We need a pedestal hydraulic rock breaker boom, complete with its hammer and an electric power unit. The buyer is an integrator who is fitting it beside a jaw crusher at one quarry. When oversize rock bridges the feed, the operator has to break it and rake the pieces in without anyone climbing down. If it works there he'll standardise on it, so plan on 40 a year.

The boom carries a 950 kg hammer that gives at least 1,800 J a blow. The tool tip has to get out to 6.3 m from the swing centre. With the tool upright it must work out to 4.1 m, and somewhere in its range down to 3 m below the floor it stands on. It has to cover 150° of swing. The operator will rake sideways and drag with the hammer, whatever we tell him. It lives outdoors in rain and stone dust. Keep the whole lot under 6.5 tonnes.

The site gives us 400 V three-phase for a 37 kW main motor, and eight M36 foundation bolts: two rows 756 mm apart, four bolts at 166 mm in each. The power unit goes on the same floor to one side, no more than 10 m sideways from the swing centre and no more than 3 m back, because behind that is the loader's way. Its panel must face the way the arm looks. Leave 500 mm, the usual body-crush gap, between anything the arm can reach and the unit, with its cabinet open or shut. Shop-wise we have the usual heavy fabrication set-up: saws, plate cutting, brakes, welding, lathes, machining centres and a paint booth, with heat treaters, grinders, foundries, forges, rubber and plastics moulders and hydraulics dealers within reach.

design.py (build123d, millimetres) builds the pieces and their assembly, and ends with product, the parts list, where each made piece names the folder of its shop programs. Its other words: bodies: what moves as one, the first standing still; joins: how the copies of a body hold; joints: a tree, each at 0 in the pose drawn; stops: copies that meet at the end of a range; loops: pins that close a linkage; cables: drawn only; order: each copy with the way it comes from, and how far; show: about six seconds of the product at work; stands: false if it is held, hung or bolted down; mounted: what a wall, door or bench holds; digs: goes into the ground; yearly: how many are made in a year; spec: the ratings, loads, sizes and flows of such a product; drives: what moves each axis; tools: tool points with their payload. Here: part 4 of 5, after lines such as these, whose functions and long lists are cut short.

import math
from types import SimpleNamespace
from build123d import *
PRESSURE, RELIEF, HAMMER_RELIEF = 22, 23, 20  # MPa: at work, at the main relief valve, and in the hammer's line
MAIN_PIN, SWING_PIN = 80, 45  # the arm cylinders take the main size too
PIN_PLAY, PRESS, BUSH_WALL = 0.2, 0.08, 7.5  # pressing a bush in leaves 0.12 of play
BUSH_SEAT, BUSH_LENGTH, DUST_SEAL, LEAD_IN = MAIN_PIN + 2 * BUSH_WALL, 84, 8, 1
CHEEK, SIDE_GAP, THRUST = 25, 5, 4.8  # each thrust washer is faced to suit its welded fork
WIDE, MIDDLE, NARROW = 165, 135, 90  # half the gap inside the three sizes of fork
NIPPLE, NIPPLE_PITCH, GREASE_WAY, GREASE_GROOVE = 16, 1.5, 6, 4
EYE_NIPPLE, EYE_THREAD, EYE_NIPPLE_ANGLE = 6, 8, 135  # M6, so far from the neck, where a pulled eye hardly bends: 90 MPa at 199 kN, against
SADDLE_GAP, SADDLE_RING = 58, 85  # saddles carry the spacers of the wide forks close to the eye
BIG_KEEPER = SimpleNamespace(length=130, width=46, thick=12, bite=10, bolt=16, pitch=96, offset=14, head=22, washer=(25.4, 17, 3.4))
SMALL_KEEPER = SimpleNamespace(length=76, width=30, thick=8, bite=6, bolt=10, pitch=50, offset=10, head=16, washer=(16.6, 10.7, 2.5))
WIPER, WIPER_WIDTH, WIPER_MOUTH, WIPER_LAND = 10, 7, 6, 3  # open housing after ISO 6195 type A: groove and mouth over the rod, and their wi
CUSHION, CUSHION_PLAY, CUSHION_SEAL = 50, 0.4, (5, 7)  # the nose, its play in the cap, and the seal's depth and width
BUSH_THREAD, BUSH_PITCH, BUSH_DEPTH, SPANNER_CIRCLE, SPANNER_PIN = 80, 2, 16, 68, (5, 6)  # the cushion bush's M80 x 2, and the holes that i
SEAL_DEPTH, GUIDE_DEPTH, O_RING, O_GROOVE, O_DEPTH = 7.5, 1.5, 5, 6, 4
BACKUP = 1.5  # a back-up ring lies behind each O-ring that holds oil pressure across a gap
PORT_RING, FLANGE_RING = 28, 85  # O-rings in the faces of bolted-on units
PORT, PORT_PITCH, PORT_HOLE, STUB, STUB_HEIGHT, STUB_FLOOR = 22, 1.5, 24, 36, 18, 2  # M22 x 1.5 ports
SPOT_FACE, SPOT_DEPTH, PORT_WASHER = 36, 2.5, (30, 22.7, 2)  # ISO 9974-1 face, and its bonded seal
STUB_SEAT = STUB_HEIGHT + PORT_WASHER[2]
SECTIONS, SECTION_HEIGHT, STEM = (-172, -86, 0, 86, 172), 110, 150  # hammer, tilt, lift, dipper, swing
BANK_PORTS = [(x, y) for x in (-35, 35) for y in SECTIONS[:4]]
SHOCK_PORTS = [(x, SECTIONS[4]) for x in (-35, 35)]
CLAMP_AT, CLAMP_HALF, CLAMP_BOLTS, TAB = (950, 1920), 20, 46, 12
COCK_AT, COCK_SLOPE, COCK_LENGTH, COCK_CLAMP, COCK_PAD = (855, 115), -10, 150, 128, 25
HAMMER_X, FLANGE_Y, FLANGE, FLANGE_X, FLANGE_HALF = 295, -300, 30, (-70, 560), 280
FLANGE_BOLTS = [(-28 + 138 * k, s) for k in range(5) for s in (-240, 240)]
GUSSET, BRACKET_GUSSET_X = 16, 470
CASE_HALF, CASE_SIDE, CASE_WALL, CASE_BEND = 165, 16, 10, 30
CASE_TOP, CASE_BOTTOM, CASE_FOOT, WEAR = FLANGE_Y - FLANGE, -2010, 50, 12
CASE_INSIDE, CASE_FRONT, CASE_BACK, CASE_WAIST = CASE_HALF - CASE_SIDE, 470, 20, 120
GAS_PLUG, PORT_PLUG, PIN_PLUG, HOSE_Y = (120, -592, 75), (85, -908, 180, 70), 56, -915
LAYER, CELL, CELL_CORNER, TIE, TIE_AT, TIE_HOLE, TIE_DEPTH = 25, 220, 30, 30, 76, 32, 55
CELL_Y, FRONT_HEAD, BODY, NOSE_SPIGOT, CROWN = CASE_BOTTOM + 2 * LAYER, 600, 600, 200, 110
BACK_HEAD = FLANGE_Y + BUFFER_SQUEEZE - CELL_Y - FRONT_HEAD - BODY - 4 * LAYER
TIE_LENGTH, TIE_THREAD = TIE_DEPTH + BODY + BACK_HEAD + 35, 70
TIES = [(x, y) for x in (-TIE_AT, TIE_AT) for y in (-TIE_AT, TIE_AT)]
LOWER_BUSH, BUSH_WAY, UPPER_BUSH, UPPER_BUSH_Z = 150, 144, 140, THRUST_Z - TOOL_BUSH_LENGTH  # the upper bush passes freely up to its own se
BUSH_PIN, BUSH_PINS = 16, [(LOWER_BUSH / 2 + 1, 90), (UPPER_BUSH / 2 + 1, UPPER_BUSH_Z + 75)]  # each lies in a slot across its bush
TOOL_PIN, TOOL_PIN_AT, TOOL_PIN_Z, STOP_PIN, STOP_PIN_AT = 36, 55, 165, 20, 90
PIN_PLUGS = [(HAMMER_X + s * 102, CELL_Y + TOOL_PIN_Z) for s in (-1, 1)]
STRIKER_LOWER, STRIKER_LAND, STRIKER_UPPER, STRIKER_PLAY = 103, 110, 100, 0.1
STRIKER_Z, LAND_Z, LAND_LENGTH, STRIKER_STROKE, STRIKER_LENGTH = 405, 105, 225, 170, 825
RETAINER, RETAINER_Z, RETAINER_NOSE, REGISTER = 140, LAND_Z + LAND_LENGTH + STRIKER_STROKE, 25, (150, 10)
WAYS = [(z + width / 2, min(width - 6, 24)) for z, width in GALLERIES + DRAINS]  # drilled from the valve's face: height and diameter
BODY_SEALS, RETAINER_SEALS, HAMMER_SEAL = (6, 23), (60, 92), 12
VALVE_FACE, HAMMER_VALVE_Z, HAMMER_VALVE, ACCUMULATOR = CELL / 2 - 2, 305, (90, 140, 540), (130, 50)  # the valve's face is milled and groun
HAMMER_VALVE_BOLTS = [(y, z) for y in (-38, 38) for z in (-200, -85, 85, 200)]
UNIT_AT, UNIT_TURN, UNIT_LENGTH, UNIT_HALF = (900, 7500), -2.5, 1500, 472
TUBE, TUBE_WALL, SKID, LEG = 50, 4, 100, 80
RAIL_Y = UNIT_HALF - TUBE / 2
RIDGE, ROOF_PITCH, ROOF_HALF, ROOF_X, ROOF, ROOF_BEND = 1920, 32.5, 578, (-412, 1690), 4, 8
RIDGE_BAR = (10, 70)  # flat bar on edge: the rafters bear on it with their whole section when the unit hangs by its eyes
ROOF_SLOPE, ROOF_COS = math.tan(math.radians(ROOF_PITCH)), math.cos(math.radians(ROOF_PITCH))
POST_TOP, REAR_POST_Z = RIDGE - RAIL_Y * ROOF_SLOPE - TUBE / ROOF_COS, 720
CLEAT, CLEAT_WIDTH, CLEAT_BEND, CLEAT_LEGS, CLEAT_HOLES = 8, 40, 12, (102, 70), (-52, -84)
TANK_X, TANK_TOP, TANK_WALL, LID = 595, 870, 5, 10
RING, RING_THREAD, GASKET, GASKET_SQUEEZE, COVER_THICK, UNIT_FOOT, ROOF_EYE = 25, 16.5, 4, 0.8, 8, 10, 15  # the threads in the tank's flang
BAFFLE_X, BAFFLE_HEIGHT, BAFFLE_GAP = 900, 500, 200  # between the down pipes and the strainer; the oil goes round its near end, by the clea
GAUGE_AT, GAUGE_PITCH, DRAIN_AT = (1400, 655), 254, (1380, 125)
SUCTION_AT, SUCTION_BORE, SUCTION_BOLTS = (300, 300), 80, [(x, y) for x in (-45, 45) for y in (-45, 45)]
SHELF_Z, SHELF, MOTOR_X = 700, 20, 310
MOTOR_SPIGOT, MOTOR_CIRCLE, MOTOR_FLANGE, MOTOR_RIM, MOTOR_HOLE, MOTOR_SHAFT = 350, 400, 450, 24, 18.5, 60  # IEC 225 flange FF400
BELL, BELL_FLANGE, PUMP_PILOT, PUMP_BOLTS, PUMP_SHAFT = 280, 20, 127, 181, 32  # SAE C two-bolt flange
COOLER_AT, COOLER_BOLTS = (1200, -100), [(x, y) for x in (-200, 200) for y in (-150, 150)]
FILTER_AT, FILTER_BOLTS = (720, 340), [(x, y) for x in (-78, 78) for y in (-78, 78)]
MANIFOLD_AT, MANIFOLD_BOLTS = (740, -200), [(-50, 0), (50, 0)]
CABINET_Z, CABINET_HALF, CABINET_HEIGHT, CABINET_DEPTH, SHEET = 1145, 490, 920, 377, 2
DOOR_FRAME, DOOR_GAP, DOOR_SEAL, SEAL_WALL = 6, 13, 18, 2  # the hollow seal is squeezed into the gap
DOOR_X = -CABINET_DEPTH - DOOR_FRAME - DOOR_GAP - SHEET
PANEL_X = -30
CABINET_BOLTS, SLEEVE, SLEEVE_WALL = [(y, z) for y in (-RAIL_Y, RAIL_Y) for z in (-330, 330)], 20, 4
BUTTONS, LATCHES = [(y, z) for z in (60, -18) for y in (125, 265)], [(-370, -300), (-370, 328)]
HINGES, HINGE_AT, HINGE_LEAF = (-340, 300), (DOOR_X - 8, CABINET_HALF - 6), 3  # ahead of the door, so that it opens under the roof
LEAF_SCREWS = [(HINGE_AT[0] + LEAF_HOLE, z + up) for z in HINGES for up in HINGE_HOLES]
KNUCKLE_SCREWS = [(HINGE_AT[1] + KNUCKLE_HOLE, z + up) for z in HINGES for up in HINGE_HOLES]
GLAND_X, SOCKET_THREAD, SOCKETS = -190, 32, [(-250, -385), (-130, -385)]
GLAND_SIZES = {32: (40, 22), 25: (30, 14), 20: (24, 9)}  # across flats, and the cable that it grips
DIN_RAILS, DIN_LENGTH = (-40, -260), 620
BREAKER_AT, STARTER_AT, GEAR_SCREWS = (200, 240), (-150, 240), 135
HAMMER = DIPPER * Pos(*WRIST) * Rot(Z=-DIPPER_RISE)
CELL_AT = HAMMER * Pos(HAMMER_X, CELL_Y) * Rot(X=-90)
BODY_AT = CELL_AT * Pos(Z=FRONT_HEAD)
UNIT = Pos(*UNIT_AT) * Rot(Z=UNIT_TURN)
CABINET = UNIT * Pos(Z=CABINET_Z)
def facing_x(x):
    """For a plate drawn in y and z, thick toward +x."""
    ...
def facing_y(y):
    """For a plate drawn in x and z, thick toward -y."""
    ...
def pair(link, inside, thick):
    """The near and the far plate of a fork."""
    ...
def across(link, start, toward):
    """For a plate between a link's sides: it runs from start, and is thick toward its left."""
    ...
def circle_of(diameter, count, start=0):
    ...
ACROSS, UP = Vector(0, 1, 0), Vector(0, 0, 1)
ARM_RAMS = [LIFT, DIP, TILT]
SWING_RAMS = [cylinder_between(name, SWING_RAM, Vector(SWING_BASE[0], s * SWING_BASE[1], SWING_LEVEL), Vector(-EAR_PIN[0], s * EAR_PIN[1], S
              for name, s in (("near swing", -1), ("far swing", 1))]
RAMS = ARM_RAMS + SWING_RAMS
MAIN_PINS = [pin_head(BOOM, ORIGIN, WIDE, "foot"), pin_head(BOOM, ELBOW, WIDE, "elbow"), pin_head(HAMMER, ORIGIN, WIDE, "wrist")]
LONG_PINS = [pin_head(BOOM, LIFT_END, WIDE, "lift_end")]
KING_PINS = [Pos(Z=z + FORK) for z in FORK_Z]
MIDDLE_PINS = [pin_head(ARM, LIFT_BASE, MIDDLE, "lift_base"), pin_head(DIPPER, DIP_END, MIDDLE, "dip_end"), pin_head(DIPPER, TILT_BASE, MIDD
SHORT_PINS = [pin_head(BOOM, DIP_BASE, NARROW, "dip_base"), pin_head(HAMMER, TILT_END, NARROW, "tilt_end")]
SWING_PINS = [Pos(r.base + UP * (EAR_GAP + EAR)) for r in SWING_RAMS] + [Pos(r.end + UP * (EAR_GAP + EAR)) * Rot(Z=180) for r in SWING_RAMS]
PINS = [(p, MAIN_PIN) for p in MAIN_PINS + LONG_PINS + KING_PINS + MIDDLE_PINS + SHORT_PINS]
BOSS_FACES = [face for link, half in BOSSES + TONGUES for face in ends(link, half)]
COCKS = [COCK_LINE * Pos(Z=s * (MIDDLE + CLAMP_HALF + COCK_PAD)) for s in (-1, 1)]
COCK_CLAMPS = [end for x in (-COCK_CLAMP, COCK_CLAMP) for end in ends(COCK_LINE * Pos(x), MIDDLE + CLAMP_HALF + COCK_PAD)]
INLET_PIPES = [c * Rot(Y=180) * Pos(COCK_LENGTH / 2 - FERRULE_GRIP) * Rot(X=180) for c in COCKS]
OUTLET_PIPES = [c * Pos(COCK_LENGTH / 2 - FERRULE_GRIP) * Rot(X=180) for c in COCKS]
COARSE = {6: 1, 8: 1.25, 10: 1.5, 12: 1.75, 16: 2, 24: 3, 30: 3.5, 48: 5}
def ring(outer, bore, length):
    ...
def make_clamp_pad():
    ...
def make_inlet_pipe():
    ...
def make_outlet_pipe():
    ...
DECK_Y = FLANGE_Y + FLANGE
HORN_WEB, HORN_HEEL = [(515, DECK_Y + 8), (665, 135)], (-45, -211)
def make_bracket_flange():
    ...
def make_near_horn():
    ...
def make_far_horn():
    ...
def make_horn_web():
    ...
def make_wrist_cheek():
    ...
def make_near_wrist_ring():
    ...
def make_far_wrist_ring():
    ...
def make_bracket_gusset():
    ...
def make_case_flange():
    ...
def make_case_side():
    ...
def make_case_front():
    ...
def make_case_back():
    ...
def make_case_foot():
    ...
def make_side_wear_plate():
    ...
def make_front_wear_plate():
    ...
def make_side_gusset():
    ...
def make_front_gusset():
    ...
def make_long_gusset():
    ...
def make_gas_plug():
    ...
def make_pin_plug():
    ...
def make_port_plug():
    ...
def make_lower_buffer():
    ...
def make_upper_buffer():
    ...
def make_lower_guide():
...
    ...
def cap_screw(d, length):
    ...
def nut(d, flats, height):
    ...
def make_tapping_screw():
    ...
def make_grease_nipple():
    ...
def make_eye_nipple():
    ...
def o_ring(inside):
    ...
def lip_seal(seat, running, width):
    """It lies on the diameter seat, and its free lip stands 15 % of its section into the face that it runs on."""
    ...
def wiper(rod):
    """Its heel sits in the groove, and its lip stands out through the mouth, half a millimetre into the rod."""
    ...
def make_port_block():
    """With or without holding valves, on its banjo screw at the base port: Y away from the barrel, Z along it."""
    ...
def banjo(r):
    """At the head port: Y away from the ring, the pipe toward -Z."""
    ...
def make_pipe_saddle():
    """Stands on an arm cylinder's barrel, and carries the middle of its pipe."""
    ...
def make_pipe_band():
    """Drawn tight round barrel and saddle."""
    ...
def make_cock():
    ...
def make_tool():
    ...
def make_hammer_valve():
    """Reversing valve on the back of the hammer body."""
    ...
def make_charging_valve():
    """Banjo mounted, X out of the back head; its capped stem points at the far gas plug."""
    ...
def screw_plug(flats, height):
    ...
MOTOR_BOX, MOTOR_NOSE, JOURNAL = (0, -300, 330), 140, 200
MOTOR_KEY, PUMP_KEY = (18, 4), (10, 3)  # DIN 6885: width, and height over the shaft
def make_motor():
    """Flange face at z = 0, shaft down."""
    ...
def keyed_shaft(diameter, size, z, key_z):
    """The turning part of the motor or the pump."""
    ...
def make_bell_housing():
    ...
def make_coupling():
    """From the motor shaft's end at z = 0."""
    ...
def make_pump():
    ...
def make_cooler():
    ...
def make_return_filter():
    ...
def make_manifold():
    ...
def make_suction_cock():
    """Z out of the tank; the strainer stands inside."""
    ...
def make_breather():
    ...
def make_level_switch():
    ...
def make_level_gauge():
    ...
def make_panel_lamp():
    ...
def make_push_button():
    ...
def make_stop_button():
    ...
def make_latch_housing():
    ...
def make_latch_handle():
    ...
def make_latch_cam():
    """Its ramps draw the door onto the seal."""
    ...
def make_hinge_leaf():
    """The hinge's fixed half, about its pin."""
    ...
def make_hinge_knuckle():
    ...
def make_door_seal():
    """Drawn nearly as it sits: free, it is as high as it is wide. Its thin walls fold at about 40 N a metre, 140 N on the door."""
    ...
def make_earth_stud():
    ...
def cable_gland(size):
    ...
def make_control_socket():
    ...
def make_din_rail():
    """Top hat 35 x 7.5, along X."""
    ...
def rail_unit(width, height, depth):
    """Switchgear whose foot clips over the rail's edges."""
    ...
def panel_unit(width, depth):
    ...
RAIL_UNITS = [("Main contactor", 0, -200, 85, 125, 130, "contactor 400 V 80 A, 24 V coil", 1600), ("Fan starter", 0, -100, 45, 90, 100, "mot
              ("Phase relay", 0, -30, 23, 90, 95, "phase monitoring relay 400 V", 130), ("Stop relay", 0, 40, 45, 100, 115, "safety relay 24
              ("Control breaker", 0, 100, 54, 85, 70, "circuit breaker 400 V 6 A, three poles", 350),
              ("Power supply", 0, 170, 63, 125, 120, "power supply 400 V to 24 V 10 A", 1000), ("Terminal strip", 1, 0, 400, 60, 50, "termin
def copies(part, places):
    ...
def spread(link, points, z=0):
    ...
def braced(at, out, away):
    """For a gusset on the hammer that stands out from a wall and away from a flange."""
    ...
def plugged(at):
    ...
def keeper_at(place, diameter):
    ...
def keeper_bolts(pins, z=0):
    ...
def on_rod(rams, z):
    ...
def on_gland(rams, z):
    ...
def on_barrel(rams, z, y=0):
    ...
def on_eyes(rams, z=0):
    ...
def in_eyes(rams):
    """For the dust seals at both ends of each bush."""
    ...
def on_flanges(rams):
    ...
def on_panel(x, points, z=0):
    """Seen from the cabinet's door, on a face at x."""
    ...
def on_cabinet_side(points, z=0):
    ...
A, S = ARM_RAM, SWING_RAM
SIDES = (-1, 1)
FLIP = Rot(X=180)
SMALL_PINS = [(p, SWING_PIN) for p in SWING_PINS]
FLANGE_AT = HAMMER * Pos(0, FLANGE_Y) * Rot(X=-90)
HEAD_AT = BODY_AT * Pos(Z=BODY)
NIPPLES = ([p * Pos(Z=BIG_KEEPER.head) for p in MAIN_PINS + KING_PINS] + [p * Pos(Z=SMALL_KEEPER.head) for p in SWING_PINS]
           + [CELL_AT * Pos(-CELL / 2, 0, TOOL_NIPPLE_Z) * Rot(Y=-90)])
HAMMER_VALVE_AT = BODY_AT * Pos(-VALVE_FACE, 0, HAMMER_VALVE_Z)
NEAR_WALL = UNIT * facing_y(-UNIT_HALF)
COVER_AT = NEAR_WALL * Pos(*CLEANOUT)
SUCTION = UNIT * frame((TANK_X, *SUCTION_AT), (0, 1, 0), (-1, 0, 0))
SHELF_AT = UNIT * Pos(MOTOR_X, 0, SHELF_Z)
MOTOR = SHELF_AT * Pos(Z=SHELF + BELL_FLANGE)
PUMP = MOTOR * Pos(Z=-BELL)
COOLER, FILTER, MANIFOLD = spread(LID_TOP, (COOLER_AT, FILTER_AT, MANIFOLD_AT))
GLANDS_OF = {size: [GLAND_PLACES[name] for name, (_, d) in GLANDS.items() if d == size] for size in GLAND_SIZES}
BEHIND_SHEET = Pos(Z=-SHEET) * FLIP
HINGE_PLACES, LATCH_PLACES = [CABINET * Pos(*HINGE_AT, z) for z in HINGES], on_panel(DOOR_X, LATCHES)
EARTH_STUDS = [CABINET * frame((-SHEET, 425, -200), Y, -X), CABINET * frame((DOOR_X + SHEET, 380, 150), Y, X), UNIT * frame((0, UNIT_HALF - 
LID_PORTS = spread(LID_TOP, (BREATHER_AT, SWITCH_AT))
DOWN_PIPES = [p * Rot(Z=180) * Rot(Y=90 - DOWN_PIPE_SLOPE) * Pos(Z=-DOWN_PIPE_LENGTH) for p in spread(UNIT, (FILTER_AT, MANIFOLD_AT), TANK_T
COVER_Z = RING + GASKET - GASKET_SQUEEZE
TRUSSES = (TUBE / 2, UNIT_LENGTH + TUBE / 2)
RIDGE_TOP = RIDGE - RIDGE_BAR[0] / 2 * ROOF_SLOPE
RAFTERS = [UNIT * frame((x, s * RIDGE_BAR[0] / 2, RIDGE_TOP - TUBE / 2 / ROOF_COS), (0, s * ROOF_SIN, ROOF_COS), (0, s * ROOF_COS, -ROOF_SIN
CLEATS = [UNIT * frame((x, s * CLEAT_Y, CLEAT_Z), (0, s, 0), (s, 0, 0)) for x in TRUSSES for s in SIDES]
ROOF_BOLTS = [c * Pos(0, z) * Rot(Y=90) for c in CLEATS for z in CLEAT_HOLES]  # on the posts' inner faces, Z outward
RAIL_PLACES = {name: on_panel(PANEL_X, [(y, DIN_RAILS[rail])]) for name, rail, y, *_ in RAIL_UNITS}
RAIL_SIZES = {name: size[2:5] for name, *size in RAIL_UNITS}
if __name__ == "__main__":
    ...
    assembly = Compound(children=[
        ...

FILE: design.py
        *copies(make_clamp_pad(), [c * Pos(Z=-CLAMP_HALF - COCK_PAD) for c in COCK_CLAMPS]),  # Clamp pad
        *copies(make_cock(), COCKS),  # Hammer cock
        *copies(make_inlet_pipe(), INLET_PIPES),  # Inlet pipe
        *copies(make_outlet_pipe(), OUTLET_PIPES),  # Outlet pipe

        FLANGE_AT * make_bracket_flange(),  # Bracket flange-1
        pair(HAMMER, NARROW, CHEEK)[0] * make_near_horn(),  # Near horn-1
        pair(HAMMER, NARROW, CHEEK)[1] * make_far_horn(),  # Far horn-1
        across(HAMMER, *HORN_WEB) * make_horn_web(),  # Horn web-1
        *copies(make_wrist_cheek(), pair(HAMMER, WIDE - CHEEK, CHEEK)),  # Wrist cheek
        pair(HAMMER, WIDE, CHEEK)[0] * make_near_wrist_ring(),  # Near wrist ring-1
        pair(HAMMER, WIDE, CHEEK)[1] * make_far_wrist_ring(),  # Far wrist ring-1
        *copies(make_bracket_gusset(), [braced((BRACKET_GUSSET_X + GUSSET / 2, DECK_Y, s * (NARROW + CHEEK)), Z * s, Y) for s in SIDES]),  # Bracket gusset
        *copies(hex_bolt(24, 90), spread(FLANGE_AT, FLANGE_BOLTS, FLANGE)),  # Flange bolt
        *copies(nut(24, 36, 24), spread(FLANGE_AT * FLIP, [(x, -y) for x, y in FLANGE_BOLTS], FLANGE)),  # Flange nut

        FLANGE_AT * Pos(Z=-FLANGE) * make_case_flange(),  # Case flange-1
        *copies(make_case_side(), pair(HAMMER, CASE_INSIDE, CASE_SIDE)),  # Case side
        HAMMER * Pos(0, (CASE_TOP + CASE_BOTTOM) / 2) * Rot(X=-90) * make_case_front(),  # Case front-1
        HAMMER * make_case_back(),  # Case back-1
        HAMMER * Pos(0, CASE_BOTTOM - CASE_FOOT) * Rot(X=-90) * make_case_foot(),  # Case foot-1
        *copies(make_side_wear_plate(), pair(HAMMER, CASE_HALF, WEAR)),  # Side wear plate
        HAMMER * Pos(CASE_FRONT + CASE_WALL, CASE_BOTTOM) * Rot(Y=90) * make_front_wear_plate(),  # Front wear plate-1
        *copies(make_side_gusset(), [braced((HAMMER_X, CASE_TOP, s * CASE_HALF), Z * s, -Y) for s in SIDES]),  # Side gusset
        *copies(make_long_gusset(), [braced((CASE_BACK + 3, CASE_TOP, s * CASE_HALF), Z * s, -Y) for s in SIDES]),  # Long gusset
        *copies(make_front_gusset(), [braced((CASE_FRONT + CASE_WALL, CASE_TOP, s * 85), X, -Y) for s in SIDES]),  # Front gusset
        *copies(make_gas_plug(), plugged(GAS_PLUG[:2])),  # Gas plug
        *copies(make_pin_plug(), plugged(PIN_PLUGS[0]) + plugged(PIN_PLUGS[1])),  # Pin plug
        *copies(make_port_plug(), plugged(PORT_PLUG[:2])),  # Port plug
        *copies(make_lower_buffer(), [CELL_AT * Pos(Z=-k * LAYER) for k in (2, 1)]),  # Lower buffer
        *copies(make_lower_guide(), [CELL_AT * Pos(Z=k * LAYER) for k in (0, 1)]),  # Lower guide
        *copies(make_upper_guide(), [HEAD_AT * Pos(Z=BACK_HEAD + k * LAYER) for k in (0, 1)]),  # Upper guide
        *copies(make_upper_buffer(), [HEAD_AT * Pos(Z=BACK_HEAD + k * LAYER) for k in (2, 3)]),  # Upper buffer

        CELL_AT * make_front_head(),  # Front head-1
        BODY_AT * make_hammer_body(),  # Hammer body-1
        HEAD_AT * make_back_head(),  # Back head-1
        CELL_AT * Pos(Z=STRIKER_Z) * make_striker(),  # Striker-1
        BODY_AT * Pos(Z=RETAINER_Z) * make_seal_retainer(),  # Seal retainer-1
        *copies(lip_seal(STRIKER_LOWER + 2 * SEAL_DEPTH, STRIKER_LOWER, HAMMER_SEAL), [BODY_AT * Pos(Z=z) for z in BODY_SEALS]),  # Lower striker seal
        *copies(lip_seal(STRIKER_UPPER + 2 * SEAL_DEPTH, STRIKER_UPPER, HAMMER_SEAL), [BODY_AT * Pos(Z=RETAINER_Z + z) for z in RETAINER_SEALS]),  # Upper striker seal
        BODY_AT * Pos(Z=WIPER_LAND + WIPER_WIDTH - REGISTER[1]) * FLIP * wiper(STRIKER_LOWER),  # Striker wiper-1
        *copies(o_ring(RETAINER - 2 * O_DEPTH), [BODY_AT * Pos(Z=RETAINER_Z + z) for z in RETAINER_RINGS]),  # Retainer O-ring
        BODY_AT * Pos(Z=RETAINER_Z + RETAINER_RINGS[0] + O_GROOVE / 2) * ring(RETAINER, RETAINER - 2 * O_DEPTH, BACKUP),  # Retainer back-up ring-1
        CELL_AT * make_lower_tool_bush(),  # Lower tool bush-1
        CELL_AT * Pos(Z=UPPER_BUSH_Z) * make_upper_tool_bush(),  # Upper tool bush-1
        *copies(ring(BUSH_PIN, 10, 200), [CELL_AT * Pos(x, -100, z) * Rot(X=-90) for x, z in BUSH_PINS]),  # Bush pin
        CELL_AT * make_tool(),  # Tool-1
        *copies(make_tool_pin(), [CELL_AT * Pos(STOP_PIN / 2 + 0.5 - STOP_PIN_AT, s * TOOL_PIN_AT, TOOL_PIN_Z) * Rot(Y=90) for s in SIDES]),  # Tool pin
        *copies(ring(STOP_PIN, 12, 200), [CELL_AT * Pos(s * STOP_PIN_AT, -100, TOOL_PIN_Z) * Rot(X=-90) for s in SIDES]),  # Stop pin
        *copies(make_through_bolt(), spread(BODY_AT, TIES, -TIE_DEPTH)),  # Through bolt
        *copies(nut(TIE, 46, 30), spread(HEAD_AT, TIES, BACK_HEAD)),  # Through nut
        HAMMER_VALVE_AT * make_hammer_valve(),  # Hammer valve-1
        *copies(o_ring(PORT_RING), [BODY_AT * Pos(-VALVE_FACE - O_DEPTH / 2, 0, z) * Rot(Y=90) for z, _ in WAYS] + [MANIFOLD * Pos(Z=O_DEPTH / 2)]),  # Port O-ring
        *copies(cap_screw(16, 110), [HAMMER_VALVE_AT * Pos(-HAMMER_VALVE[0], y, z) * Rot(Y=-90) for y, z in HAMMER_VALVE_BOLTS]),  # Hammer valve screw
        HEAD_AT * Pos(-GAS_SEAT - PORT_WASHER[2], 0, GAS_PORT_Z) * Rot(Y=180) * make_charging_valve(),  # Charging valve-1

        *copies(make_main_pin(), MAIN_PINS),  # Main pin
        *copies(make_long_pin(), LONG_PINS),  # Long pin
        *copies(make_king_pin(), KING_PINS),  # King pin
        *copies(make_middle_pin(), MIDDLE_PINS),  # Middle pin
        *copies(make_short_pin(), SHORT_PINS),  # Short pin
        *copies(make_swing_pin(), SWING_PINS),  # Swing pin
        *copies(make_keeper(), [keeper_at(p, d) for p, d in PINS]),  # Keeper
        *copies(make_small_keeper(), [keeper_at(p, d) for p, d in SMALL_PINS]),  # Small keeper
        *copies(ring(*BIG_KEEPER.washer), keeper_bolts(PINS)),  # Keeper washer
        *copies(ring(*SMALL_KEEPER.washer), keeper_bolts(SMALL_PINS)),  # Small keeper washer
        *copies(hex_bolt(16, 35), keeper_bolts(PINS, BIG_KEEPER.washer[2])),  # Keeper bolt
        *copies(hex_bolt(10, 25), keeper_bolts(SMALL_PINS, SMALL_KEEPER.washer[2])),  # Small keeper bolt
        *copies(make_grease_nipple(), NIPPLES),  # Grease nipple
        *copies(make_eye_nipple(), [e * EYE_NIPPLE_AT for r in ARM_RAMS for e in r.eyes]),  # Eye nipple
        *copies(make_pivot_bush(), [f * Pos(Z=-DUST_SEAL - BUSH_LENGTH) for f in BOSS_FACES[:6] + BOSS_FACES[7::2]]),  # Pivot bush
        *copies(lip_seal(BUSH_SEAT + 0.3, MAIN_PIN, DUST_SEAL), [f * Pos(Z=-DUST_SEAL) for f in BOSS_FACES] + in_eyes(ARM_RAMS)),  # Dust seal
        *copies(lip_seal(SWING_PIN + 2 * BUSH_WALL + 0.3, SWING_PIN, S.dust), in_eyes(SWING_RAMS)),  # Small dust seal
        *copies(make_thrust_washer(), [f * Pos(Z=(SIDE_GAP - THRUST) / 2) for f in BOSS_FACES]),  # Thrust washer

        *copies(make_arm_eye(), on_eyes(ARM_RAMS)),  # Arm eye
        *copies(make_arm_eye_bush(), on_eyes(ARM_RAMS, A.dust)),  # Arm eye bush
        *copies(make_arm_cap(), on_barrel(ARM_RAMS, A.neck)),  # Arm cap
        *copies(make_arm_barrel(), on_barrel(ARM_RAMS, A.neck + A.cap)),  # Arm barrel
        *copies(make_arm_head_ring(), on_barrel(ARM_RAMS, A.face - A.ring)),  # Arm head ring
        *copies(make_arm_gland(), on_gland(ARM_RAMS, 0)),  # Arm gland
        *copies(cap_screw(A.screw, A.screw_length), on_flanges(ARM_RAMS)),  # Arm gland screw
        *copies(o_ring(A.bore - 2 * O_DEPTH), on_gland(ARM_RAMS, A.o_ring + O_GROOVE / 2)),  # Arm O-ring
        *copies(ring(A.bore, A.bore - 2 * O_DEPTH, BACKUP), on_gland(ARM_RAMS, A.o_ring + O_GROOVE)),  # Arm back-up ring
        *copies(ring(A.rod + 2 * GUIDE_DEPTH, A.rod + 0.1, A.rod_guide[1]), on_gland(ARM_RAMS, A.rod_guide[0])),  # Arm rod guide
        *copies(lip_seal(A.rod + 2 * A.lip[0], A.rod, A.rod_seal[1]), on_gland(ARM_RAMS, A.rod_seal[0])),  # Arm rod seal
        *copies(wiper(A.rod), on_gland(ARM_RAMS, A.wiper)),  # Arm wiper
        *copies(make_arm_piston(), on_rod(ARM_RAMS, 0)),  # Arm piston
        *copies(ring(A.bore - 0.1, A.bore - 2 * GUIDE_DEPTH, A.guide[1]), on_rod(ARM_RAMS, A.guide[0])),  # Arm piston guide
        *copies(lip_seal(A.bore - 2 * SEAL_DEPTH, A.bore, A.seal[1]), on_rod(ARM_RAMS, A.seal[0])),  # Arm piston seal
        *copies(o_ring(A.rod_ring_bore), on_rod(ARM_RAMS, A.rod_ring + O_GROOVE / 2)),  # Arm piston O-ring
        *copies(hex_bolt(A.bolt, A.bolt_length), [p * FLIP for p in on_rod(ARM_RAMS, A.recess[1])]),  # Arm piston bolt
        *copies(make_arm_rod(), on_rod(ARM_RAMS, A.piston - A.socket)),  # Arm rod
        *copies(make_arm_ram_pipe(), on_barrel(ARM_RAMS, A.pipe_start, A.pipe_height)),  # Arm ram pipe
        *copies(make_pipe_saddle(), on_barrel(ARM_RAMS, A.pipe_start + A.pipe / 2)),  # Pipe saddle
        *copies(make_pipe_band(), on_barrel(ARM_RAMS, A.pipe_start + A.pipe / 2)),  # Pipe band
        *copies(banjo(A), on_barrel(ARM_RAMS, A.head_port, A.banjo_height)),  # Arm banjo
        *copies(make_swing_eye(), on_eyes(SWING_RAMS)),  # Swing eye
        *copies(make_swing_eye_bush(), on_eyes(SWING_RAMS, S.dust)),  # Swing eye bush
        *copies(make_swing_cap(), on_barrel(SWING_RAMS, S.neck)),  # Swing cap
        *copies(make_cushion_bush(), on_barrel(SWING_RAMS, S.floor)),  # Cushion bush
        *copies(lip_seal(CUSHION + 2 * CUSHION_SEAL[0], CUSHION, CUSHION_SEAL[1]), on_barrel(SWING_RAMS, S.floor - sum(CUSHION_SEAL))),  # Cushion seal
        *copies(make_swing_barrel(), on_barrel(SWING_RAMS, S.neck + S.cap)),  # Swing barrel
        *copies(make_swing_head_ring(), on_barrel(SWING_RAMS, S.face - S.ring)),  # Swing head ring
        *copies(make_swing_gland(), on_gland(SWING_RAMS, 0)),  # Swing gland
        *copies(cap_screw(S.screw, S.screw_length), on_flanges(SWING_RAMS)),  # Swing gland screw
        *copies(o_ring(S.bore - 2 * O_DEPTH), on_gland(SWING_RAMS, S.o_ring + O_GROOVE / 2)),  # Swing O-ring
        *copies(ring(S.bore, S.bore - 2 * O_DEPTH, BACKUP), on_gland(SWING_RAMS, S.o_ring + O_GROOVE)),  # Swing back-up ring
        *copies(ring(S.rod + 2 * GUIDE_DEPTH, S.rod + 0.1, S.rod_guide[1]), on_gland(SWING_RAMS, S.rod_guide[0])),  # Swing rod guide
        *copies(lip_seal(S.rod + 2 * S.lip[0], S.rod, S.rod_seal[1]), on_gland(SWING_RAMS, S.rod_seal[0])),  # Swing rod seal
        *copies(wiper(S.rod), on_gland(SWING_RAMS, S.wiper)),  # Swing wiper
        *copies(make_swing_piston(), on_rod(SWING_RAMS, 0)),  # Swing piston
        *copies(ring(S.bore - 0.1, S.bore - 2 * GUIDE_DEPTH, S.guide[1]), on_rod(SWING_RAMS, S.guide[0])),  # Swing piston guide
        *copies(lip_seal(S.bore - 2 * SEAL_DEPTH, S.bore, S.seal[1]), on_rod(SWING_RAMS, S.seal[0])),  # Swing piston seal
        *copies(o_ring(S.rod_ring_bore), on_rod(SWING_RAMS, S.rod_ring + O_GROOVE / 2)),  # Swing piston O-ring
        *copies(cap_screw(S.bolt, S.bolt_length), [p * FLIP for p in on_rod(SWING_RAMS, S.recess[1])]),  # Swing piston bolt
        *copies(make_swing_rod(), on_rod(SWING_RAMS, S.piston - S.socket)),  # Swing rod
        *copies(make_swing_ram_pipe(), on_barrel(SWING_RAMS, S.pipe_start, S.pipe_height)),  # Swing ram pipe
        *copies(banjo(S), on_barrel(SWING_RAMS, S.head_port, S.banjo_height)),  # Swing banjo
        *copies(make_port_stub(), [r.barrel * Pos(0, r.size.outer / 2, r.size.base_port) * Rot(X=-90) for r in RAMS] + [NEAR_WALL * Pos(*DRAIN_AT), *LID_PORTS]),  # Port stub
        *copies(ring(*PORT_WASHER), [r.barrel * Pos(0, y, z) * Rot(X=-90) for r in RAMS for y, z in ((r.size.stub_top, r.size.base_port), (r.size.spot_face, r.size.head_port))]
                + [HEAD_AT * Pos(-GAS_SEAT, 0, GAS_PORT_Z) * Rot(Y=-90)] + [p * Pos(Z=STUB_HEIGHT) for p in (NEAR_WALL * Pos(*DRAIN_AT), *LID_PORTS)]),  # Port washer
        *copies(make_port_block(), [r.valve for r in ARM_RAMS]),  # Holding valve
        *copies(make_port_block(), [r.valve for r in SWING_RAMS]),  # Port block

        *copies(make_skid_rail(), [UNIT * facing_x(0) * Pos(s * RAIL_Y, SKID / 2) for s in SIDES]),  # Skid rail
        *copies(make_skid_cross(), [UNIT * facing_y(UNIT_HALF - TUBE) * Pos(x, SKID / 2) for x in (TUBE / 2, TANK_X + TUBE / 2, UNIT_LENGTH - TUBE / 2)]),  # Skid cross
        *copies(make_skid_cap(), [UNIT * facing_x(x) * Pos(s * RAIL_Y, SKID / 2) for x in (-TUBE_WALL, UNIT_LENGTH) for s in SIDES]),  # Skid cap
        *copies(make_front_post(), [UNIT * Pos(TRUSSES[0], s * RAIL_Y, SKID) * Rot(Z=-90 * s) for s in SIDES]),  # Front post
        *copies(make_crush_sleeve(), on_panel(TUBE, CABINET_BOLTS) + ROOF_BOLTS),  # Crush sleeve
        *copies(make_rear_post(), [UNIT * Pos(TRUSSES[1], s * RAIL_Y, REAR_POST_Z) * Rot(Z=-90 * s) for s in SIDES]),  # Rear post
        *copies(make_shelf_leg(), [UNIT * Pos(TRUSSES[0], s * (UNIT_HALF - TUBE - LEG / 2), SKID) for s in SIDES]),  # Shelf leg
        *copies(make_shelf_rail(), [UNIT * facing_x(TUBE) * Pos(s * RAIL_Y, SHELF_Z - TUBE / 2) for s in SIDES]),  # Shelf rail
        *copies(make_eave_rail(), [UNIT * facing_x(TUBE) * Pos(s * RAIL_Y, POST_TOP - TUBE) for s in SIDES]),  # Eave rail
        UNIT * facing_x(0) * Pos(0, RIDGE_TOP - RIDGE_BAR[1] / 2) * make_ridge_rail(),  # Ridge rail-1
        *copies(make_rafter(), RAFTERS),  # Rafter
        UNIT * facing_x(sum(ROOF_X) / 2) * make_roof(),  # Roof-1
        *copies(make_roof_eye(), [UNIT * facing_x(x - ROOF_EYE / 2) * Pos(0, RIDGE + ROOF / ROOF_COS) for x in TRUSSES]),  # Roof eye
        *copies(make_roof_cleat(), CLEATS),  # Roof cleat
        *copies(hex_bolt(10, 70), [p * Pos(Z=-CLEAT) * FLIP for p in ROOF_BOLTS]),  # Roof bolt
        *copies(nut(10, 16, 10), [p * Pos(Z=TUBE) for p in ROOF_BOLTS]),  # Roof nut
        UNIT * facing_y(TANK_WALL - UNIT_HALF) * make_tank_near_wall(),  # Tank near wall-1
        UNIT * facing_y(UNIT_HALF) * make_tank_far_wall(),  # Tank far wall-1
        UNIT * facing_x(TANK_X) * make_tank_front(),  # Tank front-1
        UNIT * facing_x(UNIT_LENGTH - TANK_WALL) * make_tank_rear(),  # Tank rear-1
        UNIT * Pos(TANK_X + TANK_WALL, 0, SKID) * make_tank_floor(),  # Tank floor-1
        UNIT * facing_x(BAFFLE_X) * Pos(0, SKID + TANK_WALL) * make_tank_baffle(),  # Tank baffle-1
        UNIT * Pos(Z=TANK_TOP) * make_tank_lid(),  # Tank lid-1
        *copies(make_down_pipe(), DOWN_PIPES),  # Down pipe
        COVER_AT * make_cleanout_ring(),  # Cleanout ring-1
        COVER_AT * Pos(Z=RING) * make_cleanout_gasket(),  # Cleanout gasket-1
        COVER_AT * Pos(Z=COVER_Z) * make_cleanout_cover(),  # Cleanout cover-1
        *copies(hex_bolt(10, 25), spread(COVER_AT, COVER_HOLES, COVER_Z + COVER_THICK)),  # Cover bolt
        NEAR_WALL * Pos(*GAUGE_AT) * make_level_gauge(),  # Level gauge-1
        *copies(nut(12, 18, 10.8), [NEAR_WALL * Pos(GAUGE_AT[0], GAUGE_AT[1] + s * GAUGE_PITCH / 2, -TANK_WALL) * FLIP for s in SIDES]),  # Gauge nut
        NEAR_WALL * Pos(*DRAIN_AT, STUB_SEAT) * screw_plug(24, 12),  # Drain plug-1
        SUCTION * make_suction_flange(),  # Suction flange-1
        SUCTION * Pos(Z=RING) * make_suction_cock(),  # Suction cock-1
        *copies(o_ring(FLANGE_RING), [SUCTION * Pos(Z=RING + O_DEPTH / 2), FILTER * Pos(Z=O_DEPTH / 2)]),  # Flange O-ring
        UNIT * Pos(Z=SHELF_Z) * make_motor_shelf(),  # Motor shelf-1
        MOTOR * make_motor(),  # Motor-1
        MOTOR * keyed_shaft(MOTOR_SHAFT, MOTOR_KEY, (-MOTOR_NOSE, JOURNAL - 0.1), (-133, -20)),  # Motor shaft-1
        MOTOR * Pos(Z=-MOTOR_NOSE) * make_coupling(),  # Coupling-1
        MOTOR * make_bell_housing(),  # Bell housing-1
        PUMP * make_pump(),  # Pump-1
        PUMP * keyed_shaft(PUMP_SHAFT, PUMP_KEY, (0.1 - JOURNAL, 88), (35, 84)),  # Pump shaft-1
        *copies(hex_bolt(16, 90), spread(SHELF_AT * FLIP, MOTOR_HOLES)),  # Motor bolt
        *copies(nut(16, 24, 14.8), spread(MOTOR, MOTOR_HOLES, MOTOR_RIM)),  # Motor nut
        *copies(hex_bolt(16, 45), spread(PUMP * FLIP, circle_of(PUMP_BOLTS, 2), 20)),  # Pump bolt
        COOLER * make_cooler(),  # Cooler-1
        FILTER * make_return_filter(),  # Return filter-1
        MANIFOLD * make_manifold(),  # Manifold-1
        *copies(hex_bolt(10, 20), spread(SUCTION, SUCTION_BOLTS, RING + UNIT_FOOT) + spread(COOLER, COOLER_BOLTS, UNIT_FOOT) + spread(FILTER, FILTER_BOLTS, UNIT_FOOT)),  # Unit bolt
        *copies(cap_screw(10, 110), spread(MANIFOLD, MANIFOLD_BOLTS, 100)),  # Manifold screw
        LID_PORTS[0] * Pos(Z=STUB_SEAT) * make_breather(),  # Breather-1
        LID_PORTS[1] * Pos(Z=STUB_SEAT) * make_level_switch(),  # Level switch-1

        CABINET * make_cabinet_shell(),  # Cabinet shell-1
        CABINET * Pos(Z=CABINET_HEIGHT / 2 - SHEET) * make_cabinet_top(),  # Cabinet top-1
        CABINET * Pos(Z=-CABINET_HEIGHT / 2) * make_cabinet_floor(),  # Cabinet floor-1
        CABINET * make_cabinet_door(),  # Cabinet door-1
        CABINET * make_mounting_panel(),  # Mounting panel-1
        CABINET * facing_x(-CABINET_DEPTH - DOOR_FRAME) * make_door_frame(),  # Door frame-1
        CABINET * facing_x(DOOR_X + SHEET) * make_door_seal(),  # Door seal-1
        *copies(hex_bolt(10, 65), [p * FLIP for p in on_panel(TUBE, CABINET_BOLTS)]),  # Cabinet bolt
        *copies(nut(10, 16, 10), on_panel(-SHEET, CABINET_BOLTS)),  # Cabinet nut
        *copies(make_hinge_leaf(), HINGE_PLACES),  # Hinge leaf
        *copies(make_hinge_knuckle(), HINGE_PLACES),  # Hinge knuckle
        *copies(make_latch_housing(), LATCH_PLACES),  # Latch housing
        *copies(make_latch_handle(), LATCH_PLACES),  # Latch handle
        *copies(make_latch_cam(), LATCH_PLACES),  # Latch cam
        *copies(make_earth_stud(), EARTH_STUDS),  # Earth stud
        *copies(make_panel_lamp(), on_panel(DOOR_X, BUTTONS[:1])),  # Panel lamp
        *copies(make_stop_button(), on_panel(DOOR_X, BUTTONS[1:2])),  # Stop button
        *copies(make_push_button(), on_panel(DOOR_X, BUTTONS[2:3])),  # Start button
        *copies(make_push_button(), on_panel(DOOR_X, BUTTONS[3:])),  # Off button
        *copies(nut(22, 28, 6), [p * FLIP for p in on_panel(DOOR_X + SHEET, BUTTONS)]),  # Panel nut
        *copies(nut(22, 27, 6), [p * FLIP for p in on_panel(DOOR_X + SHEET, LATCHES)]),  # Latch nut
        *copies(cable_gland(32), GLANDS_OF[32]),  # Large gland
        *copies(cable_gland(25), GLANDS_OF[25]),  # Middle gland
        *copies(cable_gland(20), GLANDS_OF[20]),  # Small gland
        *copies(make_control_socket(), on_cabinet_side(SOCKETS)),  # Control socket
        *copies(nut(32, 41, 7), [p * BEHIND_SHEET for p in GLANDS_OF[32] + on_cabinet_side(SOCKETS)]),  # Large gland nut
        *copies(nut(25, 32, 7), [p * BEHIND_SHEET for p in GLANDS_OF[25]]),  # Middle gland nut
        *copies(nut(20, 26, 7), [p * BEHIND_SHEET for p in GLANDS_OF[20]]),  # Small gland nut
        *copies(make_din_rail(), on_panel(PANEL_X, [(0, z) for z in DIN_RAILS])),  # DIN rail
        *copies(panel_unit(105, 100), on_panel(PANEL_X, [BREAKER_AT])),  # Main breaker
        *copies(panel_unit(150, 190), on_panel(PANEL_X, [STARTER_AT])),  # Soft starter
        *copies(rail_unit(*RAIL_SIZES["Main contactor"]), RAIL_PLACES["Main contactor"]),  # Main contactor
        *copies(rail_unit(*RAIL_SIZES["Fan starter"]), RAIL_PLACES["Fan starter"]),  # Fan starter
        *copies(rail_unit(*RAIL_SIZES["Phase relay"]), RAIL_PLACES["Phase relay"]),  # Phase relay
        *copies(rail_unit(*RAIL_SIZES["Stop relay"]), RAIL_PLACES["Stop relay"]),  # Stop relay
        *copies(rail_unit(*RAIL_SIZES["Control breaker"]), RAIL_PLACES["Control breaker"]),  # Control breaker
        *copies(rail_unit(*RAIL_SIZES["Power supply"]), RAIL_PLACES["Power supply"]),  # Power supply
        *copies(rail_unit(*RAIL_SIZES["Terminal strip"]), RAIL_PLACES["Terminal strip"]),  # Terminal strip
        *copies(make_tapping_screw(), on_panel(PANEL_X, PANEL_SCREWS[:4], 1) + on_panel(PANEL_X, PANEL_SCREWS[4:], 3)
                + on_cabinet_side(LEAF_SCREWS, HINGE_LEAF) + on_panel(DOOR_X, KNUCKLE_SCREWS, HINGE_LEAF)),  # Tapping screw
    ])


# ================================================================ what each piece is
RED, PLINTH_GREY, BARREL_BLUE, CABINET_GREY = "#e8252c paint", "#3b392f paint", "#1d2433 paint", "#b9c0b6 paint"
S355, S235, C45, ALLOY, CASED = "structural steel S355", "mild steel S235", "steel C45", "alloy steel 42CrMo4", "case-hardening steel 16MnCr5"
PIECES = {}


def made(material, finish, names):
    for name in names.split(", "):
        PIECES[name] = {"folder": name.lower().replace(" ", "_"), "material": material, "finish": finish}


def bought(name, what, finish=None, material=None, grams=None, threads=None):
    more = dict(finish=finish, material=material, grams=grams, threads=threads)
    PIECES[name] = {"bought": what, **{key: value for key, value in more.items() if value}}


def thread(male, d, pitch, at, toward, length):
    return {"male": male, "d": d, "pitch": pitch, "from": list(at), "to": list(Vector(at) + toward * length)}


def port_thread(length, toward=-Z):
    return [thread(True, PORT, PORT_PITCH, O, toward, length)]


made(S355, "#34373b paint", "Bed beam, Bed cross, Anchor bar, Bed rib")
made(S355, PLINTH_GREY, "Plinth sole, Plinth side, Plinth end, Plinth top")
made(S355, RED, "Base plate, Pedestal front, Pedestal rear, Pedestal side, Pedestal deck, Pedestal rib, Swing lug, Swing stop, Anchor plate, Valve stand, Hose rest, "
     "Post side, Post front, Post back, Post pad, Post diaphragm, Post lid, Tongue, Ear, Near lift lug, Far lift lug, Post saddle, Pivot boss, Wrist boss, Long spacer, Middle spacer, Short spacer, "
     "Boom side, Boom top, Boom bottom, Boom diaphragm, Backing bar, Near foot cheek, Far foot cheek, Near head cheek, Far head cheek, Near boom lug, Far boom lug, Saddle, Clamp tab, "
     "Dipper side, Dipper top, Dipper bottom, Deep diaphragm, Shallow diaphragm, Heel plate, Near heel cheek, Far heel cheek, Heel saddle, Tilt saddle, Dipper pad, Belly plate, Clamp pad, "
     "Bracket flange, Near horn, Far horn, Horn web, Wrist cheek, Near wrist ring, Far wrist ring, Bracket gusset, "
     "Case flange, Case side, Case front, Case back, Case foot, Side wear plate, Front wear plate, Side gusset, Long gusset, Front gusset, Keeper, Small keeper")
made(S355, BARREL_BLUE, "Arm eye, Arm cap, Arm barrel, Arm head ring, Swing eye, Swing cap, Swing barrel, Swing head ring, Port stub")
made("ductile iron", BARREL_BLUE, "Arm gland, Swing gland")
made(C45, "steel", "Arm piston, Swing piston, Cushion bush")
made(C45, "chrome", "Arm rod, Swing rod")
made(S235, "zinc steel", "Inlet pipe, Outlet pipe")
made(S235, "black paint", "Boom pipe, Arm ram pipe, Swing ram pipe")
made(ALLOY, RED, "Main pin, Long pin, King pin, Middle pin, Short pin, Swing pin")
made("phosphor bronze", "bronze", "Pivot bush, Thrust washer")
made(CASED, "steel", "Arm eye bush, Swing eye bush")
made(ALLOY, "blackened steel", "Front head, Back head, Lower tool bush, Upper tool bush, Tool pin, Through bolt")  # the heads are cut from bar that is sold quenched and tempered
made(CASED, "blackened steel", "Hammer body, Seal retainer")
made(CASED, "steel", "Striker")
made("rubber NBR", "black rubber", "Lower buffer, Upper buffer, Gas plug, Port plug, Pin plug, Cleanout gasket")
made("acetal (POM)", "white plastic", "Lower guide, Upper guide")
made(S235, RED, "Skid rail, Skid cross, Skid cap, Front post, Rear post, Shelf leg, Shelf rail, Eave rail, Ridge rail, Rafter, Roof, Roof eye, Roof cleat, "
     "Tank near wall, Tank far wall, Tank front, Tank rear, Tank floor, Tank baffle, Tank lid, Cleanout ring, Suction flange, Motor shelf, Crush sleeve")
made(S235, "steel", "Down pipe")
made(S235, "#8d7d5c paint", "Cleanout cover")
made(S235, CABINET_GREY, "Door frame")
made("steel DC01", CABINET_GREY, "Cabinet shell, Cabinet top, Cabinet floor, Cabinet door, Mounting panel")
PIECES["Through bolt"]["threads"] = [thread(True, TIE, COARSE[TIE], O, Z, TIE_THREAD), thread(True, TIE, COARSE[TIE], (0, 0, TIE_LENGTH), -Z, TIE_THREAD)]
PIECES["Cushion bush"]["threads"] = [thread(True, BUSH_THREAD, BUSH_PITCH, O, -Z, BUSH_DEPTH - 2)]
PIECES["Swing cap"]["threads"] = [thread(False, BUSH_THREAD, BUSH_PITCH, (0, 0, S.cap + S.spigot), -Z, BUSH_DEPTH)]
PIECES["Front head"]["threads"] = [thread(False, TIE, COARSE[TIE], (x, y, FRONT_HEAD), -Z, TIE_DEPTH + 6) for x, y in TIES]

# Bolts from M16 up are class 10.9, socket screws 12.9. Keeper bolts have wedge-lock washers and the ISO 7042 nuts lock themselves; all other threads are set with threadlocker.
for name, what in {"Base bolt": "ISO4017 M24x70", "Base washer": "ISO7089 M24", "Bank bolt": "ISO4017 M10x25", "Clamp bolt": "ISO4017 M8x50", "Flange bolt": "ISO4017 M24x90",
                   "Gauge nut": "ISO4032 M12", "Hammer valve screw": "ISO4762 M16x110", "Keeper bolt": "ISO4017 M16x35", "Small keeper bolt": "ISO4017 M10x25",
                   "Arm gland screw": "ISO4762 M16x70", "Swing gland screw": "ISO4762 M12x45", "Cover bolt": "ISO4017 M10x25",
                   "Motor bolt": "ISO4017 M16x90", "Motor nut": "ISO4032 M16", "Pump bolt": "ISO4017 M16x45", "Unit bolt": "ISO4017 M10x20", "Manifold screw": "ISO4762 M10x110", "Cabinet bolt": "ISO4017 M10x65",
                   "Roof bolt": "ISO4017 M10x70", "Tapping screw": "TAPPING 4.8x13"}.items():
    bought(name, what)
PIECES["Keeper bolt"]["finish"], PIECES["Flange bolt"]["finish"] = "blackened steel", RED
for name, d, finish in (("Flange nut", 24, RED), ("Through nut", TIE, "blackened steel"), ("Cabinet nut", 10, "zinc steel"), ("Roof nut", 10, "zinc steel")):
    bought(name, f"all-metal lock nut ISO 7042 M{d}, class 10", finish, "steel", threads=[thread(False, d, COARSE[d], O, Z, d)])
for name, keeper in (("Keeper washer", BIG_KEEPER), ("Small keeper washer", SMALL_KEEPER)):
    bought(name, f"wedge-lock washer pair DIN 25201 M{keeper.bolt}", "zinc steel", "steel")
for name, inside in {"Arm O-ring": A.bore - 2 * O_DEPTH, "Swing O-ring": S.bore - 2 * O_DEPTH, "Retainer O-ring": RETAINER - 2 * O_DEPTH,
                     "Arm piston O-ring": A.rod_ring_bore, "Swing piston O-ring": S.rod_ring_bore, "Port O-ring": PORT_RING, "Flange O-ring": FLANGE_RING}.items():
    bought(name, f"ORING {inside}x{O_RING}", material="rubber NBR")

for size, r in (("Arm", A), ("Swing", S)):
    bought(f"{size} rod seal", f"polyurethane rod seal {r.rod} x {r.rod + 2 * r.lip[0]:g} x {r.lip[1]}", "#2a62b8 plastic", "TPU")
    bought(f"{size} wiper", f"polyurethane wiper {r.rod} x {r.rod + WIPER} x {WIPER_WIDTH}, lip 11 high", "#2a62b8 plastic", "TPU")
    bought(f"{size} piston seal", f"polyurethane piston seal {r.bore} x {r.bore - 15} x {r.seal[1]}", "#e08a1e plastic", "TPU")
    bought(f"{size} back-up ring", f"polyurethane back-up ring {r.bore - 2 * O_DEPTH} x {r.bore} x {BACKUP}", "#e08a1e plastic", "TPU")
    for name, diameter, (_, width) in ((f"{size} rod guide", r.rod, r.rod_guide), (f"{size} piston guide", r.bore, r.guide)):
        bought(name, f"bronze-filled guide tape {GUIDE_DEPTH} x {width}, cut as a band for {diameter}", "#6b4a2b plastic", "PTFE")
        PIECES[name]["flexible"] = True
    bought(f"{size} banjo", f"banjo fitting M22 x 1.5 for 16 mm pipe, {r.pipe_height - r.banjo_height:g} high", "zinc steel", "steel", 300, port_thread(16, -Y))
bought("Arm piston bolt", "hexagon bolt M48 x 110, 10.9", "blackened steel", "steel", 2500, [thread(True, A.bolt, COARSE[A.bolt], O, -Z, A.bolt_length)])
bought("Swing piston bolt", "socket head screw M24 x 70, 12.9", "blackened steel", "steel", 400, [thread(True, S.bolt, COARSE[S.bolt], O, -Z, S.bolt_length)])
bought("Port washer", "bonded seal M22, steel with an NBR lip, 22.7 x 30 x 2", "zinc steel", "steel", 4)
bought("Bush pin", "spring pin ISO 8752 16 x 200", "blackened steel", "spring steel", 190)
bought("Stop pin", "spring pin ISO 8752 20 x 200", "blackened steel", "spring steel", 315)  # drawn as fitted: free, it is 0.7 larger
bought("Lower striker seal", "polyurethane breaker seal 103 x 118 x 12", "#2a62b8 plastic", "TPU")
bought("Upper striker seal", "polyurethane breaker seal 100 x 115 x 12", "#2a62b8 plastic", "TPU")  # the upper one faces the gas
bought("Cushion seal", "one-way polyurethane cushion seal 50 x 60 x 7, 40 MPa", "#2a62b8 plastic", "TPU")
bought("Striker wiper", "polyurethane wiper 103 x 113 x 7, lip 11 high", "#2a62b8 plastic", "TPU")
bought("Retainer back-up ring", f"polyurethane back-up ring {RETAINER - 2 * O_DEPTH} x {RETAINER} x {BACKUP}", "#e08a1e plastic", "TPU")
bought("Dust seal", "pin dust seal 80 x 95 x 8", "black rubber", "TPU")
bought("Small dust seal", "pin dust seal 45 x 60 x 5", "black rubber", "TPU")
bought("Grease nipple", "button-head grease nipple DIN 3404 M16 x 1.5", "zinc steel", "steel", 28, [thread(True, NIPPLE, NIPPLE_PITCH, O, -Z, 9)])
bought("Eye nipple", "cone grease nipple DIN 71412 A M6 x 1", "zinc steel", "steel", 3, [thread(True, EYE_NIPPLE, COARSE[EYE_NIPPLE], O, -Z, 5.5)])
bought("Tool", "moil point 105 x 1195, forged and hardened", "#38301f paint", ALLOY, 69000)
bought("Hammer valve", "hammer reversing valve with accumulator, 110 L/min, rated 25 MPa", "blackened steel", "steel", 38000)
bought("Charging valve", "angled nitrogen charging valve with cap, banjo mounted M22 x 1.5", "zinc steel", "steel", 800, port_thread(16, -X))
bought("Holding valve", "double holding valve 60 L/min set to 24 MPa, banjo mounted", BARREL_BLUE, "steel", 2600, port_thread(14, -Y))
bought("Port block", "two-way port block 35 MPa, banjo mounted", BARREL_BLUE, "steel", 2400, port_thread(14, -Y))  # a swing cylinder must pass its dead centre freely
bought("Hose end", "hose end with cutting ring and nut 25S for 25 mm pipe", "zinc steel", "steel", 420)
bought("Hose stem", "hose end M22 x 1.5 with adapter", "zinc steel", "steel", 520, port_thread(14))
bought("Twin clamp half", "twin pipe clamp DIN 3015-3, 25 mm", "zinc steel", "aluminium", 120)
bought("Clamp half", "pipe clamp DIN 3015-1, 25 mm", RED, "aluminium", 90)
bought("Pipe saddle", "stand-off saddle for 16 mm pipe", BARREL_BLUE, "PA6")
bought("Pipe band", "steel band tie 20 x 0.8 with buckle", BARREL_BLUE, "stainless steel 304")
PIECES["Pipe band"]["flexible"] = True
bought("Hammer cock", "ball cock DN20 40 MPa for 25 mm pipe", "zinc steel", "steel", 2200)
bought("Valve bank", f"proportional valve bank, five sections, 130 L/min 25 MPa, hammer section limited to {HAMMER_RELIEF} MPa, 24 V 1.2 A a section", "#2b3040 paint", "cast iron", 68000,
       [thread(False, PORT, PORT_PITCH, (x, y, SECTION_HEIGHT), -Z, 18) for x, y in BANK_PORTS + SHOCK_PORTS] + [thread(False, PORT, PORT_PITCH, (-70, y, 45), X, 18) for y in SECTIONS])
# The two swing lines hold equal volumes only straight ahead, so each has its own relief to the bank's tank gallery, and draws from there what it lacks.
bought("Shock valve", "work-port relief and anti-cavitation cartridge, line to tank, 24 MPa 80 L/min, M22 x 1.5", "zinc steel", "steel", 550, port_thread(14))
bought("Spool cap", "spool spring cap with hand override", "aluminium", "aluminium", 300, port_thread(14))
bought("Motor", "induction motor 400 V 37 kW 1470 rpm, IEC 225S V1", "#26343d paint", "cast iron", 283000)
bought("Motor shaft", PIECES["Motor"]["bought"], "steel", "steel")
bought("Bell housing", "bell housing 450 to SAE C", "aluminium", "aluminium", 12000, [thread(False, 16, 2, (x, y, -BELL), Z, 30) for x, y in circle_of(PUMP_BOLTS, 2)])
bought("Coupling", "jaw coupling 60 / 32 with keyed hubs", "steel", "steel", 9000)
bought("Pump", "vane pump 63 cm3, 90 L/min 25 MPa, SAE C", "#d9a514 paint", "cast iron", 30000)
bought("Pump shaft", PIECES["Pump"]["bought"], "steel", "steel")
bought("Cooler", "oil cooler 12 kW with bypass valve and fan 400 V 370 W", "#27304a paint", "aluminium", 38000)
bought("Return filter", "return filter 250 L/min 10 um with bypass switch and two stacked elements 200 long", "#c81e3c paint", "aluminium", 11000)
bought("Manifold", f"manifold with check valve, relief valve {RELIEF} MPa, pressure filter and gauge", "steel", "steel", 21000)
bought("Suction cock", "suction strainer with shut-off cock DN50", "#27304a paint", "cast iron", 4200)
bought("Breather", "filler breather M22 x 1.5", "zinc steel", "steel", 350, port_thread(14))
bought("Level switch", "oil level and temperature switch 24 V", "aluminium", "aluminium", 350, port_thread(14))
bought("Level gauge", "level gauge with thermometer and sealed banjo bolts, 254 centres", "#b9aa98 plastic", "aluminium", 350, [thread(True, 12, 1.75, (0, s * GAUGE_PITCH / 2, 0), -Z, 18) for s in SIDES])
bought("Drain plug", "drain plug M22 x 1.5", "zinc steel", "steel", 80, port_thread(16))
for name in ("Hinge leaf", "Hinge knuckle"):
    bought(name, "cabinet corner hinge 50 high, 180 degrees", CABINET_GREY, "steel")
for name, threads in (("Latch housing", port_thread(18)), ("Latch handle", None), ("Latch cam", None)):
    bought(name, "key-locked quarter-turn cabinet latch with detent, cam 55", "chrome", "zinc", threads=threads)
bought("Latch nut", "serrated lock nut M22 x 1.5", "zinc steel", "steel", 12, [thread(False, 22, 1.5, O, Z, 6)])
bought("Door seal", f"self-adhesive hollow EPDM sponge profile {DOOR_SEAL} x {DOOR_SEAL}, wall {SEAL_WALL}, joined as a frame", "black rubber", "foam")
bought("Earth stud", "weld-on earth stud M8 x 20 with washers and nut", "zinc steel", "steel")
bought("Panel lamp", "panel lamp 22 mm, 24 V", "#d0202a plastic", "PC", 30, port_thread(16))
bought("Start button", "push button 22 mm, 24 V, two make contacts", "#a01830 plastic", "PC", 40, port_thread(16))
bought("Off button", "push button 22 mm, 24 V, one break contact", "#a01830 plastic", "PC", 40, port_thread(16))
bought("Stop button", "latching emergency stop button 22 mm, two contacts", "#d0202a plastic", "PC", 70, port_thread(16))
bought("Panel nut", "lock nut M22 x 1.5", "black plastic", "PA6", 3, [thread(False, 22, 1.5, O, Z, 6)])
for name, (size, (_, cable)) in zip(("Large gland", "Middle gland", "Small gland"), GLAND_SIZES.items()):
    bought(name, f"cable gland M{size} x 1.5 for a {cable} mm cable", "black plastic", "PA6", threads=[thread(True, size, 1.5, O, -Z, 14)])
    bought(f"{name} nut", f"lock nut M{size} x 1.5", "black plastic", "PA6", threads=[thread(False, size, 1.5, O, Z, 7)])
bought("Control socket", "16-pole socket 24 V with hood, M32 mount", "#7f8792 paint", "aluminium", 320, [thread(True, SOCKET_THREAD, 1.5, O, -Z, 14)])
bought("DIN rail", "DIN rail 35 x 7.5 x 620", "zinc steel", "steel", 220)
bought("Main breaker", "isolating circuit breaker 400 V 100 A with padlock hasp and terminal shrouds", "#30343a plastic", "PA6-GF30 V0", 2000)
bought("Soft starter", "soft starter 400 V 37 kW 72 A with bypass and overload relay, 24 V control", "#4a5560 plastic", "PC-ABS V0", 4500)
for name, *_, what, grams in RAIL_UNITS:
    bought(name, what, "#d5d7d2 plastic", "PA6 V0", grams)

# ================================================================ order of assembly, with the joins that each step makes
ORDER, JOINS, GROUPS = [], [], {}
NEAR, FAR, DOWN = -ACROSS, ACROSS, -UP
SIDE_WORDS = [(1, "Near", NEAR), (2, "Far", FAR)]
SPACER_SLIDE = MIDDLE - SADDLE_GAP + 4  # a spacer comes in between two saddles, and slides out through its own


def no(name, *numbers):
    return [f"{name}-{k}" for k in numbers or (1,)]


def run(name, first, last):
    return no(name, *range(first, last + 1))


def put(names, side=None, travel=0, **joins):
    """A step. Each copy is joined to all the copies listed under weld, press and so on. Welds are MAG: right through where a piece is bevelled, else fillets of 0.7 times the thinner plate."""
    # A crimp is a cutting ring that its union nut draws onto the pipe
    JOINS.extend([name, other, kind] for kind, others in joins.items() for name in names for other in others)
    return {"put": names, **({"from": list(side), "travel": travel} if side is not None else {})}


def led(names, *moves, **joins):
    """A step whose way in has several moves, listed from the place outward."""
    return {**put(names, **joins), "path": [list(move) for move in moves]}


def sprung(names):
    """Seals and split bands are opened or folded into their grooves."""
    return {"put": names, "in_place": "opened"}


def members(steps):
    return [copy for step in steps for name in step["put"] for copy in (GROUPS[name] if name[0] == "@" else [name])]


def group(name, *steps):
    GROUPS["@" + name] = members(steps)
    ORDER.append({"group": name, "steps": list(steps)})
    return ["@" + name]


def both(step):
    """A step for the near side and one for the far side: step(1 or 2, "Near" or "Far", outward)."""
    return [step(*words) for words in SIDE_WORDS]


def bushed(boss, bushes, seals, out):
    """Bushes and dust seals go into a boss from its two ends."""
    return ([put(no("Pivot bush", k), side, 200, press=boss) for k, side in zip(bushes, (out, -out))]
            + [put(no("Dust seal", k), side, 100, press=boss) for k, side in zip(seals, (-out, out) if len(bushes) == 1 else (out, -out))])
